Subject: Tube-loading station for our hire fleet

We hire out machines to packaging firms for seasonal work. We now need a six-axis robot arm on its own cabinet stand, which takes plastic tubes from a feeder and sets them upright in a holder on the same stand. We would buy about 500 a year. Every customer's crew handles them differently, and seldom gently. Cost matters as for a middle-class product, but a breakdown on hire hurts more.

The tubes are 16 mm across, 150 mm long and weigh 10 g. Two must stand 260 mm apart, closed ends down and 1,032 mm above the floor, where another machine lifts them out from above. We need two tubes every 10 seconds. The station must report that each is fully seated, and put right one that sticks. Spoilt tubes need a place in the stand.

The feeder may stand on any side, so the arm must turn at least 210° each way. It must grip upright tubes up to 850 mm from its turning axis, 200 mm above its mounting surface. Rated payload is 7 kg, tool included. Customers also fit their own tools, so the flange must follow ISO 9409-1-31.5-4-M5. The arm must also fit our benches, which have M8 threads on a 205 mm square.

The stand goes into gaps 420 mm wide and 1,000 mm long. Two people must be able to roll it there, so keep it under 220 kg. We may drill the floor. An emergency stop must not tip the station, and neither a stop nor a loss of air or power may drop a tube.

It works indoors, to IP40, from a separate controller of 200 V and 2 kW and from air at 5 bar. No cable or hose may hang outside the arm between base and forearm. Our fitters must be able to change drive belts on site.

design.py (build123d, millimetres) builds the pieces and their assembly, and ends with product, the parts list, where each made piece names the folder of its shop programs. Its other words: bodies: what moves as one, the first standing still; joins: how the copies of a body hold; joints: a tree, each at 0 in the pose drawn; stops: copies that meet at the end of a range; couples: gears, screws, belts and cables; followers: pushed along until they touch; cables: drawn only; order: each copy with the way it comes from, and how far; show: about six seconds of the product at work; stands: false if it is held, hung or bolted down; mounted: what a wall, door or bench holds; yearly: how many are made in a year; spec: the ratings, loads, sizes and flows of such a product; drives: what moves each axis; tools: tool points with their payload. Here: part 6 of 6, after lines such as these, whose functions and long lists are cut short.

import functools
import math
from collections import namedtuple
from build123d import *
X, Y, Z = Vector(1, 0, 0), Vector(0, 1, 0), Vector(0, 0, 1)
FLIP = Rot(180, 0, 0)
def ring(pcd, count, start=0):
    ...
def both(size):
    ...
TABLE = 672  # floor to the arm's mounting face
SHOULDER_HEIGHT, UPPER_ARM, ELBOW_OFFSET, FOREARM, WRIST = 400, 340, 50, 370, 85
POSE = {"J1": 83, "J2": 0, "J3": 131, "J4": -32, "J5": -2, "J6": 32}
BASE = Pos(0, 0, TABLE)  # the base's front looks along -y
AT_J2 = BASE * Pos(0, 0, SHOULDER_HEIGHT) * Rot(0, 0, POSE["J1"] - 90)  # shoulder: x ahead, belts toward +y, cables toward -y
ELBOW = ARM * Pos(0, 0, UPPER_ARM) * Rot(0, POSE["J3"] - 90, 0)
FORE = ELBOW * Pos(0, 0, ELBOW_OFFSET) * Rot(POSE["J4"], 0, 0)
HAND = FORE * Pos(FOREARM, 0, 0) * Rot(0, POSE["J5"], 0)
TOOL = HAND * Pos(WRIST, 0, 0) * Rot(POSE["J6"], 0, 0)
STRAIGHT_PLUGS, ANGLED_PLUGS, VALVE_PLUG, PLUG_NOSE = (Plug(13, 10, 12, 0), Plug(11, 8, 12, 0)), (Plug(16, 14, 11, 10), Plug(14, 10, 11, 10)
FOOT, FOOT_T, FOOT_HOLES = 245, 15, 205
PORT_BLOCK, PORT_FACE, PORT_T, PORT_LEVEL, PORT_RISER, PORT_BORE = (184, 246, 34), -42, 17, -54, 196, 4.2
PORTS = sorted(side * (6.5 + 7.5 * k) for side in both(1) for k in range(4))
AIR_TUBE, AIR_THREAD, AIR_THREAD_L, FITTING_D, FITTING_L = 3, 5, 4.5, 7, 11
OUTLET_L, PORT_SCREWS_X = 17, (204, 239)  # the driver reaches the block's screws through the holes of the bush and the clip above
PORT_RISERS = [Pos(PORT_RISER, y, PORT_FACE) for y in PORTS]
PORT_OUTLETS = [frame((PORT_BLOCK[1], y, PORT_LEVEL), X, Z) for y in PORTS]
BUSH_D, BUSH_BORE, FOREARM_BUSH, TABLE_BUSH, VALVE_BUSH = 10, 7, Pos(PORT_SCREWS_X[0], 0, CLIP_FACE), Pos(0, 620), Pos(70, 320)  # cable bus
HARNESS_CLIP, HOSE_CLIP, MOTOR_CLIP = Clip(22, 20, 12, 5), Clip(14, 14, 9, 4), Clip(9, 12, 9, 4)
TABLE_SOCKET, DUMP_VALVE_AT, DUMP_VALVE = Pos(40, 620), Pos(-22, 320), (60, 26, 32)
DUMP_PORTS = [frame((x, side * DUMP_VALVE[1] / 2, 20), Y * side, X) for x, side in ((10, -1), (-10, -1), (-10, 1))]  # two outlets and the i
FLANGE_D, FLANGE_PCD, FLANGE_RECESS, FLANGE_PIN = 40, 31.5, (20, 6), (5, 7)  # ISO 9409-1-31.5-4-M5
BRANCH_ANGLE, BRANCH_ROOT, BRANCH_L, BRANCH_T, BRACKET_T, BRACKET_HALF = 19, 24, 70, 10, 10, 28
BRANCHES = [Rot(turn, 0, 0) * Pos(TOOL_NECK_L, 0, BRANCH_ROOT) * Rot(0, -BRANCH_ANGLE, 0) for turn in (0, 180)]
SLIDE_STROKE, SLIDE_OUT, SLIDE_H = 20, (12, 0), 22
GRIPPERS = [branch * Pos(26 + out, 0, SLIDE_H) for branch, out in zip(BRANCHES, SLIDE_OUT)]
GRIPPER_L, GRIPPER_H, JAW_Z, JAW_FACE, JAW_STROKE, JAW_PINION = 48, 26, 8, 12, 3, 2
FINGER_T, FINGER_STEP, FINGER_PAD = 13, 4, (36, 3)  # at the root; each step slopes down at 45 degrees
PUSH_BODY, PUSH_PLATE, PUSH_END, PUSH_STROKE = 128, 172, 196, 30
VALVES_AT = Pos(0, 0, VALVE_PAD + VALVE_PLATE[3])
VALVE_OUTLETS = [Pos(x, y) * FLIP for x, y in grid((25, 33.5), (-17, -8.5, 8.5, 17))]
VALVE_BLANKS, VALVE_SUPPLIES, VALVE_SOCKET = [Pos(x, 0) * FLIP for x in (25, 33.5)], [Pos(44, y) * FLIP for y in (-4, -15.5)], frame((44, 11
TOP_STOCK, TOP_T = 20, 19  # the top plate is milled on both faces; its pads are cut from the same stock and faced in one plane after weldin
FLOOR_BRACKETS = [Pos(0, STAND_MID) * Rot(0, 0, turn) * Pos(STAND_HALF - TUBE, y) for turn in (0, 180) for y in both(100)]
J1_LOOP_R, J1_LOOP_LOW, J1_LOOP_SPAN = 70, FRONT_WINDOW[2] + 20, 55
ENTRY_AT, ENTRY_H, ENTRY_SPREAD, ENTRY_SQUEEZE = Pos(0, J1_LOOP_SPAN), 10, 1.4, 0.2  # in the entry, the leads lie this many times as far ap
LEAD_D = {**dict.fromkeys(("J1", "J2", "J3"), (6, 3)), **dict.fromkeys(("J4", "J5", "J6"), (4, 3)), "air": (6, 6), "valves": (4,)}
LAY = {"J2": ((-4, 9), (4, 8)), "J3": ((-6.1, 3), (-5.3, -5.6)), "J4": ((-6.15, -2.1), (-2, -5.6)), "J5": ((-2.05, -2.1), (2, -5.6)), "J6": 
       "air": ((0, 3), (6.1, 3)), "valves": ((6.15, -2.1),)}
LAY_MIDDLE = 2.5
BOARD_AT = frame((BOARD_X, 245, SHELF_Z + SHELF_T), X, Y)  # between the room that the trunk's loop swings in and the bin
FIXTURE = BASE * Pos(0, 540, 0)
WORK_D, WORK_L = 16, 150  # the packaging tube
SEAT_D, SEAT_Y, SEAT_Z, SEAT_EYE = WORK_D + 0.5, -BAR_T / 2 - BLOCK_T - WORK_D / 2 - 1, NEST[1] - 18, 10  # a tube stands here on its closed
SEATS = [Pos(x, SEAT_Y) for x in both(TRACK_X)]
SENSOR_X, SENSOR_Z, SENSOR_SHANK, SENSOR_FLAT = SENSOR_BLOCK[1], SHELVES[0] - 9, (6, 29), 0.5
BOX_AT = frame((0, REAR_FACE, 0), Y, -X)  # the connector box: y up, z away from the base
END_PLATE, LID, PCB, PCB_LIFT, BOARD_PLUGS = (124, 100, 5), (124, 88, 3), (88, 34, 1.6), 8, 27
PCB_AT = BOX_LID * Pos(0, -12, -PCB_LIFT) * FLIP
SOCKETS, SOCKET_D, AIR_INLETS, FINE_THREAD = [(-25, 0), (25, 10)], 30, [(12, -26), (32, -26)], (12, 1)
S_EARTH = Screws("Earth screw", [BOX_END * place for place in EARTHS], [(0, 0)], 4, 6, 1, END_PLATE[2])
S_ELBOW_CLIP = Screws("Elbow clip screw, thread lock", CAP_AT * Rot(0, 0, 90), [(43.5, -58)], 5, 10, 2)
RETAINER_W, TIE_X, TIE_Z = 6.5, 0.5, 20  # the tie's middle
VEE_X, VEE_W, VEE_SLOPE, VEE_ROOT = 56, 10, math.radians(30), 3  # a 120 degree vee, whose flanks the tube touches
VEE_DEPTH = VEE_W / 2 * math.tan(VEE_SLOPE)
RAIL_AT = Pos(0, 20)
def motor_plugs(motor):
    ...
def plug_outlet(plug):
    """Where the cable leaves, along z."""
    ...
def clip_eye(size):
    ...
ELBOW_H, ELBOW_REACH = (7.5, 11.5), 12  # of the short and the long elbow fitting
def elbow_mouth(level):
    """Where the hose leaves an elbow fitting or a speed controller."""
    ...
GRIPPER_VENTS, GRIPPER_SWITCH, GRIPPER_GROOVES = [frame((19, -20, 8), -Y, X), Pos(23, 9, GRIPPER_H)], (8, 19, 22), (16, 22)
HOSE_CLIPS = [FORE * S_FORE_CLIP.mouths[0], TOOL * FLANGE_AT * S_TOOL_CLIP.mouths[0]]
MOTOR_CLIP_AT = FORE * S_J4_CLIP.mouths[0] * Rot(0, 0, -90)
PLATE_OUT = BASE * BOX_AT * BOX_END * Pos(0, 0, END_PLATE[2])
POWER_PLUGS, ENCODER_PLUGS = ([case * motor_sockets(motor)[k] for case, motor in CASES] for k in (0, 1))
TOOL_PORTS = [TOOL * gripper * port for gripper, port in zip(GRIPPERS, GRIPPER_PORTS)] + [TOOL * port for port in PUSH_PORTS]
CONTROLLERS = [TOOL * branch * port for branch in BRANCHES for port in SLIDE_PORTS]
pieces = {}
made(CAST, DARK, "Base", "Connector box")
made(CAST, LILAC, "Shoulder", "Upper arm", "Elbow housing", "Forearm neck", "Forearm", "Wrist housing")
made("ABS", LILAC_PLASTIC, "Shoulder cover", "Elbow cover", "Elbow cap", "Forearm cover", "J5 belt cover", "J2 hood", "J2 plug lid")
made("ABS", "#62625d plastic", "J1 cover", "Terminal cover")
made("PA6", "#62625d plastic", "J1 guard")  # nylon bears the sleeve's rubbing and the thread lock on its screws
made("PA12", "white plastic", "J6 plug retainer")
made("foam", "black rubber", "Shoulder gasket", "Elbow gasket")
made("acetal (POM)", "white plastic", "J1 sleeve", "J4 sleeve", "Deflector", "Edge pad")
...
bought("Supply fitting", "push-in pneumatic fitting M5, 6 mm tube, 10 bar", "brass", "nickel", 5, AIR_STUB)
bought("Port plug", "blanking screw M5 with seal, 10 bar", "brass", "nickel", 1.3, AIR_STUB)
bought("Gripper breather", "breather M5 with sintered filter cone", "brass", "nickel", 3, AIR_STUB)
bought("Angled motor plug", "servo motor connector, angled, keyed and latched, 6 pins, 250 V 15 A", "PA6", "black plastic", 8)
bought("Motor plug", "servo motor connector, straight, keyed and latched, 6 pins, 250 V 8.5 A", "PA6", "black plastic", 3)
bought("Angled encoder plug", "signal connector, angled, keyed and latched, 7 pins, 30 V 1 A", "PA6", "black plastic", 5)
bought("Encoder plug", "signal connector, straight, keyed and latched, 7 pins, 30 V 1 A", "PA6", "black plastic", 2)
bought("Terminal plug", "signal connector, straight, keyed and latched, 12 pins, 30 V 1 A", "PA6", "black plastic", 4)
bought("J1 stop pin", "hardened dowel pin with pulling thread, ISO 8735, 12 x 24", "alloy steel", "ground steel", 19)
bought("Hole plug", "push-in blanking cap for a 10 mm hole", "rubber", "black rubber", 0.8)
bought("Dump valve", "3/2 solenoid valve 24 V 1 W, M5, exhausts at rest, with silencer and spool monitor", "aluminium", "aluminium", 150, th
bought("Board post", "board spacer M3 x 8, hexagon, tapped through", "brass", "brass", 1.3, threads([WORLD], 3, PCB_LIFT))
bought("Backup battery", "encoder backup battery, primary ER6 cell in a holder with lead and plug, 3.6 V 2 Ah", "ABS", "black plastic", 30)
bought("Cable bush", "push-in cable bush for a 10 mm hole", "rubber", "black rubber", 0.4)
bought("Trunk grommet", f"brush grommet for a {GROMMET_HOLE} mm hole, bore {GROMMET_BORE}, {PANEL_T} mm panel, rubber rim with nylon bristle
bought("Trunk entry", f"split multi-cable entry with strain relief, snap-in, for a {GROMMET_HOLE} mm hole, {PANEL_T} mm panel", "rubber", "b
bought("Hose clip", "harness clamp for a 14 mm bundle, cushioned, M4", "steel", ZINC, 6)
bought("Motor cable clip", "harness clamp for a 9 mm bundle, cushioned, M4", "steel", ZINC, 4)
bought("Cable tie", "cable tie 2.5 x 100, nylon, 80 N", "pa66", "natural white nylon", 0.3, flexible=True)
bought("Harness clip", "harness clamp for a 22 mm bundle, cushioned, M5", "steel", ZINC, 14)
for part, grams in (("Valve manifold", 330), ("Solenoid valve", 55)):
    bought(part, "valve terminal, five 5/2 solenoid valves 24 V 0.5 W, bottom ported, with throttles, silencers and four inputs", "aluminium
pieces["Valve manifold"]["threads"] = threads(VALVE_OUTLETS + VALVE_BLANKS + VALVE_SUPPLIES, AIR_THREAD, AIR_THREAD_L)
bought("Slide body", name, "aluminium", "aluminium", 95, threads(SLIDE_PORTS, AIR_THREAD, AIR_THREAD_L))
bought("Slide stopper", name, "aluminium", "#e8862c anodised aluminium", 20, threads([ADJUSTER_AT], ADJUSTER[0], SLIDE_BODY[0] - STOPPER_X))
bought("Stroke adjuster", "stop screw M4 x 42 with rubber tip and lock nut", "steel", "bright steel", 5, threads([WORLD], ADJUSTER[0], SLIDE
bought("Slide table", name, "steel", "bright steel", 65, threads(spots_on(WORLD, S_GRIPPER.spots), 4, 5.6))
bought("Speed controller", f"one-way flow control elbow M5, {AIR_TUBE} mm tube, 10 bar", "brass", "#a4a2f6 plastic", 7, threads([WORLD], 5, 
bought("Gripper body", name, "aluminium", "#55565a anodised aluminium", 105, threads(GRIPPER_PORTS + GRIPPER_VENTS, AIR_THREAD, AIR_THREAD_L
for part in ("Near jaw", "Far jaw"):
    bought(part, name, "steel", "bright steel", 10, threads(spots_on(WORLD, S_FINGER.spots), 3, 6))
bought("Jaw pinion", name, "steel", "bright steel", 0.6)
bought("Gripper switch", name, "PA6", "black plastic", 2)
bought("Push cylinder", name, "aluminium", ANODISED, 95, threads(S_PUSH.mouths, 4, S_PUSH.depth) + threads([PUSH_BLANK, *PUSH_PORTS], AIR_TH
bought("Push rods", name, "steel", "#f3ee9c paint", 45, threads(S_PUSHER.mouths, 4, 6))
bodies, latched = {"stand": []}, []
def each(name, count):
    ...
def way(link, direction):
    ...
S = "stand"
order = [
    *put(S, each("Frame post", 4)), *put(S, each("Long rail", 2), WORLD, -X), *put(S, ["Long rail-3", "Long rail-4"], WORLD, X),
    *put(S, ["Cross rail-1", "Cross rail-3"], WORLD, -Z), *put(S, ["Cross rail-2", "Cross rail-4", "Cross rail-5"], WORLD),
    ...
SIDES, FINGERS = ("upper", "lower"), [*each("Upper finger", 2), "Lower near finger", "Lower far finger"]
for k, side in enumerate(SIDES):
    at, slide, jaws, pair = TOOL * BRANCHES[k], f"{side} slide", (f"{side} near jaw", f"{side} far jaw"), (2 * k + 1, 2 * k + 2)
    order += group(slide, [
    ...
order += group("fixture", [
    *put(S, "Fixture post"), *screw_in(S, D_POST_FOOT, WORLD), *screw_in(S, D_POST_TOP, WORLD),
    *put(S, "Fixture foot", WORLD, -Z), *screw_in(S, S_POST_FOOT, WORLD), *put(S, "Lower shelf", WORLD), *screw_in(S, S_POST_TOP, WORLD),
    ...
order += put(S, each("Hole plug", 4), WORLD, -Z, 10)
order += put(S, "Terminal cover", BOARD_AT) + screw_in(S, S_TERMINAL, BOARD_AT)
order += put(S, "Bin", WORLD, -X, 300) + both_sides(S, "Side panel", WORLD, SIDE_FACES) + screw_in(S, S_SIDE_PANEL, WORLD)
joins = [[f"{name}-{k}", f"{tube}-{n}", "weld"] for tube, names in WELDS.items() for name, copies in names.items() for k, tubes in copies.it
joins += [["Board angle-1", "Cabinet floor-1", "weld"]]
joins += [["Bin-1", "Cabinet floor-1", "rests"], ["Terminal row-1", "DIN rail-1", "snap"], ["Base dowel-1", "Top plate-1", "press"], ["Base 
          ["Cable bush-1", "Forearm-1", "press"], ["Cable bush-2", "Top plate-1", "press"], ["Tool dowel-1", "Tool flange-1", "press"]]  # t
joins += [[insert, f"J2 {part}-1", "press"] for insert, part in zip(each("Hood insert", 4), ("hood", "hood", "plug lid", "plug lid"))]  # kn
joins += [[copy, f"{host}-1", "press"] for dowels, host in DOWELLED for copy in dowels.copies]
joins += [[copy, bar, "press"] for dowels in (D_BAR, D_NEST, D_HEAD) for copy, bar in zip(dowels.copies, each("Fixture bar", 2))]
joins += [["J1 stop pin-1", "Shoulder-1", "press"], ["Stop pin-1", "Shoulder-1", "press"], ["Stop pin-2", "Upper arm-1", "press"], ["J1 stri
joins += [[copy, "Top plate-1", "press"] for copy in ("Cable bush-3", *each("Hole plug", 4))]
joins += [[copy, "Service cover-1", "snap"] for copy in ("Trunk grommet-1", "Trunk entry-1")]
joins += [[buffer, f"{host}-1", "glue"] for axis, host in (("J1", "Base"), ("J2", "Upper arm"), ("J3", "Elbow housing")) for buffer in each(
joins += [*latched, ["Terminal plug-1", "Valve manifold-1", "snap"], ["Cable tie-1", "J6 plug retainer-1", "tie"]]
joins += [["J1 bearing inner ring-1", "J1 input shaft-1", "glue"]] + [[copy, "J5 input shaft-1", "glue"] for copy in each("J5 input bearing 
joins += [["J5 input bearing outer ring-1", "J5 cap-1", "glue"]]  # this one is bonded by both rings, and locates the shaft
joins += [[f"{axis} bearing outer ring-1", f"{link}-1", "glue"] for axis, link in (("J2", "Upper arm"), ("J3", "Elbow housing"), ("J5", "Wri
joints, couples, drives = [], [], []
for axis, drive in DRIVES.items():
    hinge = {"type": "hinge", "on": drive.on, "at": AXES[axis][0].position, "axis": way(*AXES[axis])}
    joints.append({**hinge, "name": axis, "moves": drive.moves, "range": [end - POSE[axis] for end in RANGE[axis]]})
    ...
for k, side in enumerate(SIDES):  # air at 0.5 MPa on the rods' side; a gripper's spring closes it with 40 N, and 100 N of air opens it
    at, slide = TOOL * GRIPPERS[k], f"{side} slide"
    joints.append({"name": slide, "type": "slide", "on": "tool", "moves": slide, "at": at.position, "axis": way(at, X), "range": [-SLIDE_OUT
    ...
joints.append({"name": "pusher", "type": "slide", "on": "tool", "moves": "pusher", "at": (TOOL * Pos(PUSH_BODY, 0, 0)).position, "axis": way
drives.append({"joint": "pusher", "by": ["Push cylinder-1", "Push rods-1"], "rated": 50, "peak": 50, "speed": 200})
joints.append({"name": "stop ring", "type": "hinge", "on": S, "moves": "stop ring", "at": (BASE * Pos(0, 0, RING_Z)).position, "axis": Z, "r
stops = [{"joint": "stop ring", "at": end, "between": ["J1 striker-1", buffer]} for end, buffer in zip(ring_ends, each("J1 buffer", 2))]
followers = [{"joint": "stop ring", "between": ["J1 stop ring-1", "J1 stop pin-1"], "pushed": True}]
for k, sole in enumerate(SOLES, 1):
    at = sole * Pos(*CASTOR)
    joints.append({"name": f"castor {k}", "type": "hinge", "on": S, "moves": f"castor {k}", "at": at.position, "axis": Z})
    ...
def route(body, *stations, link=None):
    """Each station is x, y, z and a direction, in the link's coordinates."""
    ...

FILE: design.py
def strand(bundle, side, u, v):
    """One cable's way beside a bundle's centre line: u toward side, v square to that. The bundle doesn't twist as drawn."""
    points, before = [], bundle[0][2]
    for body, point, direction in bundle:
        side = side - (before + direction) * (side.dot(direction) / (1 + before.dot(direction)))
        points.append([body, point + side * u + direction.cross(side) * v, direction])
        before = direction
    return points


def out_of(body, place):
    return [[body, place.position, way(place, Z)]]


def into(body, place):
    return [[body, place.position, way(place, -Z)]]


def cable(d, finish, *stretches):
    return {"d": d, "finish": finish, "through": [point for stretch in stretches for point in stretch]}


def eye(size, clip_at):
    """The middle of a clip's eye, with z along the bundle."""
    x, z = clip_eye(size)
    return clip_at * Pos(x, 0, z) * Rot(90, 0, 0)


def through(body, place):
    return out_of(body, place * Pos(0, 0, -4)) + out_of(body, place * Pos(0, 0, 4))


# J1's loop: from the base's clip the trunk drops through its entry into the cabinet, turns, and rises along J1's axis through grommet, guard and sleeve. Its two legs cross the gap under the top plate in line.
# From the entry to the sleeve's top it is greased and has no tie or hold, so that the whole length twists and the loop swings round with J1
# The long leg is drawn plumb, though the trunk's stiffness bows it toward the front
LOOP_LEVEL, IN_ENTRY = J1_LOOP_LOW + J1_LOOP_R - TABLE, slice(2, 4)  # the height of the bend's centre; the stations where the leads are spread
J1_LOOP = route(S, (0, 118, 34.5, 0, -1, 0), (0, 82, 34.5, 0, -1, 0), *[(0, J1_LOOP_SPAN + ENTRY_SPREAD * LAY_MIDDLE, z, 0, 0, -1) for z in (6, -TOP_T - ENTRY_H)],
                (0, 2 * J1_LOOP_R - LAY_MIDDLE, LOOP_LEVEL, 0, 0, -1), (0, J1_LOOP_R - LAY_MIDDLE, LOOP_LEVEL - J1_LOOP_R, 0, -1, 0), (0, -LAY_MIDDLE, LOOP_LEVEL, 0, 0, 1))
# The trunk: through J1's loop, in a loop under each near cover and through the hollow hubs of J2 and J3. It is clipped on each side of every joint.
# Its leads are polyurethane robot cable, rated for a lasting twist of 360 degrees a metre each way, and its hoses are polyurethane too.
# It is threaded before its clips and the covers go on; the ties between the clips are left out
ELBOW_EYE, FOREARM_EYE = eye(HARNESS_CLIP, ELBOW * S_ELBOW_CLIP.mouths[0]) * FLIP, eye(MOTOR_CLIP, MOTOR_CLIP_AT) * FLIP
TRUNK = [
    *J1_LOOP,
    *route("shoulder", (0, 0.5, -197, 0, 0, 1), (0, -11.5, -174.3, 0, -0.86, 0.52), (8, -52, -151, 0.3, -0.75, 0.6), (36, -71, -90, 0, 0, 1), (36, -71, -78, 0, 0, 1),
           (30, -95, -35, -0.2, -0.6, 0.8), (16, -106, 2, -0.4, 0.2, 0.9), (3, -72, 24, -0.1, 1, 0.1)),
    *route("upper arm", (0, -34, 25, -0.05, 1, 0.05), (-10, 0, 62, -0.3, 0, 1), (-28, -25, 116, -0.25, -0.6, 0.8), (-34, -60, 165, 0, -0.5, 0.85),
           (-21, -76, 236, 0.2, 0, 1), (-18, -76, 252, 0.2, 0, 1), (-11, -108, 322, 0, 0, 1), (-11, -75, 356, 0, 1, 0)),
    *route("elbow", (-22, -46, 4, -0.4, 1, 0.1), (-43, -24, 32, -0.3, 0.15, 1)), *through("elbow", ELBOW_EYE),
]
TO_J2, TO_J3 = len(J1_LOOP) + 1, len(J1_LOOP) + 9  # the stations that a motor's cables follow before they leave the trunk
J4_BORE = route("elbow", (48, 0, ELBOW_OFFSET, 1, 0, 0)) + route("forearm", (124, 0, 0, 1, 0, 0))
# From the elbow's clip, the cables hang in a loop under the cap and then run along J4's axis to the forearm's clips: J4's 200 degrees spread over 0.58 m, 345 a metre.
# The valves' hoses have a loop of their own, and turn in their fittings. Together they fill 44% of the sleeve
CABLE_LOOP = route("elbow", (-8, -7, 73, 0.3, 1, -0.6), (-20, 20, 54, -0.6, 0.5, -0.7), (-50, 24, 4, -0.2, -0.1, -1),
                   (-67, 14, -18, -1, -0.5, 0), (-85, 4, -2, 0, -0.2, 1), (-83, 0, 26, 0.1, 0, 1), (-58, 0, ELBOW_OFFSET, 1, 0, 0))
LOOP_LAY = {"J4": ((-2, -5.5), (2, -5.5)), "J5": ((-2.2, 0), (0, -2.9)), "J6": ((2.2, 0), (0, 2.9))}
VALVE_LOOP = route("elbow", (4, 0, 82, -1, 0, 0), (-44, 0, 82, -1, 0, 0), (-60, 0, 66, 0, 0, -1), (-44, 0, ELBOW_OFFSET, 1, 0, 0)) + J4_BORE
J4_RING, J4_CORE = ring(13, 12, 15), ring(4.4, 2, 90)
J4_HOSES = [(4, 5), (5, 4), (6, 0), (7, 1), (10, 2), (11, 3), (0, 7), (1, 6)]  # for each port under the forearm: its place in the ring, and its valve's outlet
TO_CLIP = route("forearm", (204, -9, 27, 1, -0.05, 0.2)) + through("forearm", FOREARM_EYE)
# J6's cables curl round J5's axis under the near cover, and wind and unwind there between the forearm's clip and the tie on the plug retainer
J5_COIL = route("forearm", (287, -24, 21, 0, -1, -0.6), (281, -41, 6, 0.1, -1, -1), (298, -52, -6, 1, -0.1, -0.3), (FOREARM, -50, -23, 1, 0, 0), (FOREARM + 30, -49, 9, 0, 0, 1))
# From clip to clip, the tool's lines lie in a loop beside the forearm: clear of the wrist's swing, and with a turn to spare for J6
WRIST_LOOP = [
    *into("forearm", eye(HOSE_CLIP, HOSE_CLIPS[0])),
    *route("forearm", (285, 64, 62, 1, 1, 0), (335, 88, 60, 1, 0, 0), (375, 88, 22, 0, 0, -1), (337, 88, -14, -1, 0, 0), (300, 97, 22, 0, 0.2, 1), (340, 103, 60, 1, 0, 0), (420, 78, 38, 1, -0.8, -0.4)),
    *through("tool", eye(HOSE_CLIP, HOSE_CLIPS[1]) * Pos(0, 0, -2)),
]
LOOP_HOSES, LOOP_LEADS, LEADS_IN_CLIP, SWITCH_LEAD = ring(10, 8), ring(3, 2), ((-2, -6), (-5, -5)), 2.5
POWER_PINS, SIGNAL_PINS = (iter(PLATE_OUT * Pos(*socket, -14) * FLIP * Pos(x, y) for x, y in ring(20, count)) for socket, count in zip(SOCKETS, (7, 8)))
VALVES = ELBOW * VALVES_AT
VALVE_PINS = [VALVES * VALVE_SOCKET * plug_outlet(VALVE_PLUG) * Pos(x, 0) for x in (-1, -5, 4.5)]
POWER, SIGNAL, HOSE = "orange plastic", "dark grey plastic", "#4f86d8 plastic"


def trunk(name, k, stations=None):
    points, spread = (strand(TRUNK[:stations], X, *(times * size for size in LAY[name][k])) for times in (1, ENTRY_SPREAD))
    points[IN_ENTRY] = spread[IN_ENTRY]
    return points


def past_j4(axis, k, spot):
    """A wrist motor's cable as far as the forearm's clip; spot is its place in J4's sleeve."""
    lay = LOOP_LAY[axis][k]
    return trunk(axis, k) + strand(CABLE_LOOP, way(ELBOW, X), *lay) + strand(J4_BORE, way(ELBOW, Y), *spot) + strand(TO_CLIP, way(FORE, Y), *lay)


def round_j5(k):
    plug = (POWER_PLUGS, ENCODER_PLUGS)[k][-1]
    x = (HAND.inverse() * plug).position.X
    return strand(J5_COIL, way(FORE, X), 0, 4 * k - 2) + route("wrist", (x + 15, -51, 25, -1, -0.25, 0), (x + 1, -54, 12.5, -0.25, 0, -1)) + into("wrist", plug * Pos(0, 0, TIE_Z + 1))


def motor_way(axis, k):
    """From the connector plate to a motor: k = 0 is power with brake, 1 the encoder."""
    return {
        "J1": lambda: route(S, (0, 120, 100 + 8 * k, -0.2, -1, 0), (-42, 62, 120 + 12 * k, -1, -0.7, 0.3)),
        "J2": lambda: trunk("J2", k, TO_J2) + route("shoulder", (15, 12 - 8 * k, -175, 1, 0, 0.2)),
        "J3": lambda: trunk("J3", k, TO_J3),
        "J4": lambda: trunk("J4", k) + strand(CABLE_LOOP[:3], way(ELBOW, X), *LOOP_LAY["J4"][k]) + route("elbow", (-48 - 3 * k, 17, -30, 0.3, -0.3, -1), (-29 - 8 * k, 6, -47 + 2 * k, 1, -0.5, 0)),
        "J5": lambda: past_j4("J5", k, (J4_CORE[0], J4_RING[8])[k]) + route("forearm", (284, -11 - 4 * k, 14, 0, -0.3 * k, -1), (270, -11.5 - 10 * k, 0, -1, 0, 0)),
        "J6": lambda: past_j4("J6", k, (J4_CORE[1], J4_RING[9])[k]) + round_j5(k),
    }[axis]()

# The controller stands in a cabinet of its own and is left out; its two machine cables end at the base's sockets.
# Rail                  Source                                  Volts, amps           Loads, and the cable that reaches them
# Motor phases J1, J2   controller, one 750 W servo stage each  200 V, 4.8 (15 peak)  6 mm orange, 4 x 0.75 mm2 with 2 brake cores, from the power socket, two 10 A pins a phase: 12 pins
# Motor phases J3       controller, 400 W servo stage           200 V, 2.6 (8 peak)   6 mm orange, likewise, one pin a phase: 3 pins
# Motor phases J4 - J6  controller, one 100 W servo stage each  200 V, 0.9 (2.7 peak) 4 mm orange, 4 x 0.25 mm2 with 2 brake cores, one pin a phase: 9 pins
# Brakes                controller, six switched outputs        24 V, 2 in all        in the orange cables, 12 pins, which makes 36 of the socket's 42; springs close the brakes
# Encoders              controller, six serial inputs           5 V, 0.6 in all       3 mm grey, three pairs each, from the signal socket
# Encoder backup        battery, through the battery board      3.6 V, 0.3 mA         3 mm grey to the signal socket, where it joins each encoder's third pair
# Hand outputs, inputs  controller, 8 outputs and 8 inputs      24 V, 0.2             4 mm grey to the valve terminal (five coils); 2.5 mm on from its plug to each gripper's switch
# Tube sensors          controller, two inputs                  24 V, 0.05            5 mm grey from the socket in the top plate to the terminal row, 3 mm on to each sensor
# Dump valve            controller, safety output and an input  24 V, 0.05            the same 5 mm grey, and 3 mm on from the terminal row to its coil and spool monitor
# Protective earth      power socket's earth contact                                  green and yellow to the connector plate; one core in each orange cable
# Air                   plant, 0.5 MPa, through the dump valve                        two 6 mm hoses to the valve terminal; 3 mm from each valve, by the port block, to its cylinder
# The slides and the pusher are double-acting and have two hoses each. A gripper has one, which opens it: without air or current its spring keeps the tube,
# with 7 N of friction against the 0.5 N that a tube of 10 g asks in a stop from full speed.
# The stop buttons and the guard's door switch go to the controller's two-channel safety input. It cuts the hand outputs and the dump valve at once, which vents all five
# cylinders and so leaves the grippers shut, brakes the arm with its motors (stop category 1), and after 0.5 s at most cuts all six servo stages and the brake outputs.
cables = []
for (axis, drive), *sockets in zip(DRIVES.items(), POWER_PLUGS, ENCODER_PLUGS):
    power, encoder = (into(drive.on, socket * plug_outlet(plug)) for socket, plug in zip(sockets, motor_plugs(drive.motor)))
    cables.append(cable(LEAD_D[axis][0], POWER, out_of(S, next(POWER_PINS)), motor_way(axis, 0), power))
    cables.append(cable(LEAD_D[axis][1], SIGNAL, out_of(S, next(SIGNAL_PINS)), motor_way(axis, 1), encoder))
for k, inlet_spot in enumerate(AIR_INLETS):
    beside_loop = route("elbow", (-9 + 4 * k, -21, 81 - 4 * k, 1, 0, 0), (21, -10 - 9 * k, 72, 1, 0.4 - 0.25 * k, 0))
    cables.append(cable(6, HOSE, out_of(S, BASE * DUMP_VALVE_AT * DUMP_PORTS[k] * Pos(0, 0, 16)), into(S, PLATE_OUT * Pos(*inlet_spot, 16))))
    cables.append(cable(LEAD_D["air"][k], HOSE, out_of(S, PLATE_OUT * Pos(*inlet_spot, -14) * FLIP), trunk("air", k), beside_loop, into("elbow", VALVES * VALVE_SUPPLIES[k] * Pos(0, 0, 16))))
cables.append(cable(LEAD_D["valves"][0], SIGNAL, out_of(S, next(SIGNAL_PINS)), trunk("valves", 0), route("elbow", (-8, -16, 78, 1, 0.6, -0.3), (8, 4, 66, 0.6, 1, 0), (28, 16, 72, 1, 0, 0.5)), into("elbow", VALVE_PINS[2])))
TOOL_ENDS = [into(body, port * elbow_mouth(ELBOW_H[size] - 4)) for body, port, size in zip(("upper slide", "lower slide", "tool", "tool"), TOOL_PORTS, (0, 0, 0, 1))]
SLIDE_ENDS = [into("tool", place * elbow_mouth(6)) for place in CONTROLLERS]
UPPER_BRANCH, LOWER_BRANCH = (TOOL * branch for branch in BRANCHES)
CYLINDERS = [
    route("tool", (-13, 14, 26, 0.4, -1, 0.3), (-6, -14, 29, 0.5, -1, 0), link=UPPER_BRANCH) + TOOL_ENDS[0],
    route("tool", (-11, 20, 13, 0.4, -1, 0.3), (-6, -12, 15, 0.2, -1, 0.1), (8, -24, 20, 1, 0, 0.3), link=UPPER_BRANCH) + SLIDE_ENDS[1],
    route("tool", (-7, 22, 7, 0.4, -1, 0.3), (-4, -12, 10, 0.1, -1, 0.1), (9, -24, 14, 1, 0, 0.2), link=UPPER_BRANCH) + SLIDE_ENDS[0],
    route("tool", (76, 40, 10, 1, -0.1, 0.3)) + TOOL_ENDS[2],
    route("tool", (86, 44, 8, 1, -0.1, 0.4)) + TOOL_ENDS[3],
    route("tool", (-4, -31, 9, 1, 0.4, 0.6), link=LOWER_BRANCH) + SLIDE_ENDS[2],
    route("tool", (-4, -35, 15, 1, 0.4, 0.8), link=LOWER_BRANCH) + SLIDE_ENDS[3],
    route("tool", (-2, -48, 30, 1, 0, 0.9), link=LOWER_BRANCH) + TOOL_ENDS[1],
]
for y, (spot, outlet), riser_at, outlet_at, lay, cylinder in zip(PORTS, J4_HOSES, PORT_RISERS, PORT_OUTLETS, LOOP_HOSES, CYLINDERS):
    round_forearm = route("forearm", (291 - y / 2, 52, -52, 0, 1, 0.2), (275 - y / 2, 80, -24, -0.7, 0.25, 1), (226 - y / 2, 78, 28, -0.7, -0.35, 1), (210 - y / 2, 46, 55, 0, -1, 0.3))
    cables.append(cable(AIR_TUBE, HOSE, out_of("elbow", VALVES * VALVE_OUTLETS[outlet] * Pos(0, 0, FITTING_L)), strand(VALVE_LOOP, way(ELBOW, Y), *J4_RING[spot]),
                        route("forearm", (176, 0.75 * y, -12, 1, y / 80, -0.3)), into("forearm", FORE * riser_at * Pos(0, 0, FITTING_L))))
    cables.append(cable(AIR_TUBE, HOSE, out_of("forearm", FORE * outlet_at * Pos(0, 0, OUTLET_L)), round_forearm, strand(WRIST_LOOP, way(FORE, Y), *lay), cylinder))
for k, side in enumerate((1, -1)):
    lead = route("forearm", (-22, -1.6 * side, -30, 1, 0, 0.3), (0, -1.6 * side, -9, 0, 0, 1), (0, -1.6 * side, 1, 0, 0, 1), (13, -1.6 * side, 14, 1, 0, 0), link=FORE * FOREARM_BUSH)
    clipped = route("elbow", (26, 8 + 2 * side, 72, -1, -0.2, -0.2), (2, -14 + 2 * side, 74, -1, -0.7, 0.4)) + into("elbow", ELBOW_EYE * Pos(*LEADS_IN_CLIP[k]))
    clipped += route("elbow", (-56, -22 + 2 * side, 10, -0.1, 0, -1), (-70, -17 + 2 * side, -10, -1, 0.3, 0), (-84, -10 + 2 * side, 14, 0, 0.2, 1))
    switch_end = route(f"{SIDES[k]} slide", (-22, side * 34, 20, 0.5, -side, 0.5), (-6, side * GRIPPER_SWITCH[1], GRIPPER_SWITCH[2], 1, 0, 0),
                       (GRIPPER_SWITCH[0], side * GRIPPER_SWITCH[1], GRIPPER_SWITCH[2], 1, 0, 0), link=TOOL * GRIPPERS[k])
    cables.append(cable(SWITCH_LEAD, SIGNAL, out_of("elbow", VALVE_PINS[k]), clipped, strand(CABLE_LOOP[-1:] + J4_BORE, way(ELBOW, Y), *J4_RING[2 + k]),
                        lead, strand(WRIST_LOOP, way(FORE, Y), *LOOP_LEADS[k]), switch_end))
    down_the_post = route(S, (side * (SENSOR_X - SENSOR_SHANK[1]), SEAT_Y, SENSOR_Z, -side, 0, 0), (side * 72, SEAT_Y, SENSOR_Z, -side, 0, 0), (side * 44, -22, SENSOR_Z - 35, 0, 0.3, -1), (side * 42, 20, 110, 0, 0.1, -1), link=FIXTURE)
    cables.append(cable(3, SIGNAL, down_the_post, route(S, (side * 1.6, 0, 8, 0, 0, -1), (side * 1.6, 0, -90, 0, 0, -1), link=BASE * TABLE_BUSH),
                        route(S, (90, 176 - 12 * k, 20, -1, 0, 0), (24, 176 - 12 * k, 20, -1, 0, 0), link=BOARD_AT * RAIL_AT)))
BOARD = BASE * BOX_AT * PCB_AT
BATTERY_LEAD = route(S, (-30, -31, 6, -1, 0, 0), (-40, -22, 18, 0, 0.7, 0.7), (-33, -5, 22, 0.6, 0.6, -0.4), (-BOARD_PLUGS, 0, 8, 0, 0, -1), link=BOARD)
cables += [
    cable(5, SIGNAL, route(S, (0, 0, -TOP_T, 0, 0, -1), (0, 0, -90, 0, 0, -1), link=BASE * TABLE_SOCKET), route(S, (100, 140, 20, -1, 0, 0), (24, 140, 20, -1, 0, 0), link=BOARD_AT * RAIL_AT)),
    cable(3, SIGNAL, route(S, (DUMP_VALVE[0], 0, 20, 1, 0, 0), link=BASE * DUMP_VALVE_AT), route(S, (0, 0, 2, 0, 0, -1), (0, 0, -90, 0, 0, -1), link=BASE * VALVE_BUSH),
          route(S, (95, 152, 20, -1, 0, 0), (24, 152, 20, -1, 0, 0), link=BOARD_AT * RAIL_AT)),
    *[cable(1.4, f"{colour} plastic", strand(BATTERY_LEAD, way(BOARD, Y), side, 0)) for colour, side in zip(("red", "black"), both(1))],
    cable(3, SIGNAL, route(S, (BOARD_PLUGS, 0, 8, 0, 0, 1), link=BOARD), route(S, (-25, 160, 110, 0, 0, -1)), into(S, next(SIGNAL_PINS))),
    cable(3, "#9acd32 plastic", out_of(S, next(POWER_PINS)), route(S, (-22, 176, 76, 0.6, 0, -0.8), (-3, 189, 64, 0.35, 1, 0.1)), route(S, (15, 0, 2.3, -1, 0, 0), link=BASE * BOX_AT * S_EARTH.mouths[1])),
]


def pose(*angles):
    return {axis: angle - POSE[axis] for axis, angle in zip(POSE, angles)}


def aim(target, tool_point, pitch, roll):
    """The pose, with J4 at zero, that brings a point of the tool to a target; pitch is the tool's slope downward."""
    offset, (x, y, z) = (Rot(0, pitch, 0) * Pos(WRIST, 0) * Rot(roll, 0, 0) * tool_point).position, target.position - AT_J2.position
    out, up, forearm = math.hypot(x, y) - offset.X, z - offset.Z, math.hypot(FOREARM, ELBOW_OFFSET)
    bend = math.acos((out ** 2 + up ** 2 - UPPER_ARM ** 2 - forearm ** 2) / (2 * UPPER_ARM * forearm))
    j2 = math.degrees(math.atan2(out, up) - math.atan2(forearm * math.sin(bend), UPPER_ARM + forearm * math.cos(bend)))
    j3 = math.degrees(bend + math.atan2(ELBOW_OFFSET, FOREARM))
    return pose(90 + math.degrees(math.atan2(y, x)), j2, j3, 0, pitch + 90 - j2 - j3, roll)


def over(k, height):
    return FIXTURE * SEATS[k] * Pos(0, 0, SEAT_Z + height)


# The work: each gripper takes an upright tube from a feeder beside the stand, lays it into a guide and sets it in the seat below; the pusher presses home one that sticks
PICK, BACK_OFF, GRIP_HEIGHT, LIFT, OVERTRAVEL = BASE * Pos(600, -380, 220), Pos(0, -30), 110, 25, 3
GRIP_STROKE = JAW_FACE - FINGER_PAD[1] + VEE_DEPTH - WORK_D / 2 / math.cos(VEE_SLOPE)
UPPER_GRIP, LOWER_GRIP = ((place * Pos(SLIDE_STROKE - out + GRIPPER_L + VEE_X, 0, JAW_Z), -BRANCH_ANGLE, roll) for place, out, roll in zip(GRIPPERS, SLIDE_OUT, (180, 0)))
PUSH = (Pos(PUSH_END, 0), 90, -90)  # the tool's hose clip faces away from the upright


def press(k):
    """The pusher comes straight down over a tube, presses with stroke to spare, draws in and lifts straight off."""
    above, down = (aim(over(k, WORK_L + height), *PUSH) for height in (2 * LIFT, -OVERTRAVEL))
    return [{"move": move, "seconds": seconds} for move, seconds in ((above, 0.3), (down, 0.15), ({"pusher": -OVERTRAVEL}, 0.15), ({"pusher": -PUSH_STROKE}, 0.15), (above, 0.15))]


# The narrow stand is anchored to the floor by its four brackets. The feet only bear on the floor; an emergency stop of 1500 N m lifts each floor bracket
# of one side with 2.6 kN (80 MPa in its foot; its two screws slip at 7 kN) and pulls its M12 anchor with 7 kN. The anchors belong to the site and are left out
product = {
    "name": "Six-axis robot arm on a cabinet stand, tube-loading station",
    "yearly": 500,
    "stands": False,
    "mounted": each("Floor bracket", len(FLOOR_BRACKETS)),
    "pieces": pieces,
    "bodies": bodies,
    "joins": joins,
    "joints": joints,
    "stops": stops,
    "followers": followers,
    "couples": couples,
    "drives": drives,
    "tools": [{"on": "Tool flange-1", "at": TOOL.position, "payload_kg": 7}],  # the rated 7 kg include the tool's own 1.6 kg; here they come on top of it
    "cables": cables,
    "order": order,
    "show": [
        {"move": {**aim(PICK, *LOWER_GRIP), "pusher": -PUSH_STROKE, "upper slide": -SLIDE_OUT[0], "lower slide": SLIDE_STROKE}, "seconds": 0.8},
        {"move": {"lower near jaw": GRIP_STROKE}, "seconds": 0.2},
        {"move": {**aim(PICK, *UPPER_GRIP), "upper slide": SLIDE_STROKE - SLIDE_OUT[0]}, "seconds": 0.5},
        {"move": {"upper near jaw": GRIP_STROKE}, "seconds": 0.2},
        {"move": aim(over(1, GRIP_HEIGHT + LIFT) * BACK_OFF, *UPPER_GRIP), "seconds": 0.8},
        {"move": aim(over(1, GRIP_HEIGHT + LIFT), *UPPER_GRIP), "seconds": 0.2},
        {"move": aim(over(1, GRIP_HEIGHT), *UPPER_GRIP), "seconds": 0.25},
        {"move": {"upper near jaw": 0}, "seconds": 0.1},
        {"move": {"upper slide": -SLIDE_OUT[0]}, "seconds": 0.1},
        {"move": aim(over(1, GRIP_HEIGHT) * BACK_OFF, *UPPER_GRIP), "seconds": 0.15},
        {"move": aim(over(0, GRIP_HEIGHT + LIFT) * BACK_OFF, *LOWER_GRIP), "seconds": 0.5},
        {"move": aim(over(0, GRIP_HEIGHT + LIFT), *LOWER_GRIP), "seconds": 0.25},
        {"move": aim(over(0, GRIP_HEIGHT), *LOWER_GRIP), "seconds": 0.25},
        {"move": {"lower near jaw": 0}, "seconds": 0.1},
        {"move": {"lower slide": 0}, "seconds": 0.1},
        {"move": aim(over(0, GRIP_HEIGHT) * BACK_OFF, *LOWER_GRIP), "seconds": 0.15},
        {"move": aim(over(0, 2 * WORK_L) * BACK_OFF * BACK_OFF, *LOWER_GRIP), "seconds": 0.3},
        {"move": aim(over(1, WORK_L + 3 * LIFT) * Pos(0, -150), *PUSH), "seconds": 0.5},
        *press(1),
        *press(0),
        {"move": aim(over(0, WORK_L + 3 * LIFT) * Pos(0, -150), *PUSH), "seconds": 0.25},
        {"move": {**pose(130, 0, 100, -15, 30, 60), "upper slide": 0}, "seconds": 0.5},
        {"move": {**pose(*POSE.values()), "pusher": 0}, "seconds": 0.5},
    ],
    # the gaps drawn at running faces and covers are up to 2 mm
    "spec": {
        "grams": 65000 + 130000 + 2000, "volts": 200, "watts": 2000, "ip": 40, "mates": [["Tool flange-1", f"PCD {FLANGE_PCD}"], ["Base-1", f"holes {FOOT_HOLES}"]],
        "flows": [{"of": "air", "bar": 5, "bore": 2, "in": (FORE * Pos(PORT_RISER, y, PORT_FACE + FITTING_L - 2)).position, "out": (FORE * port * Pos(0, 0, OUTLET_L - 2)).position} for y, port in zip(PORTS, PORT_OUTLETS)],
    },
}
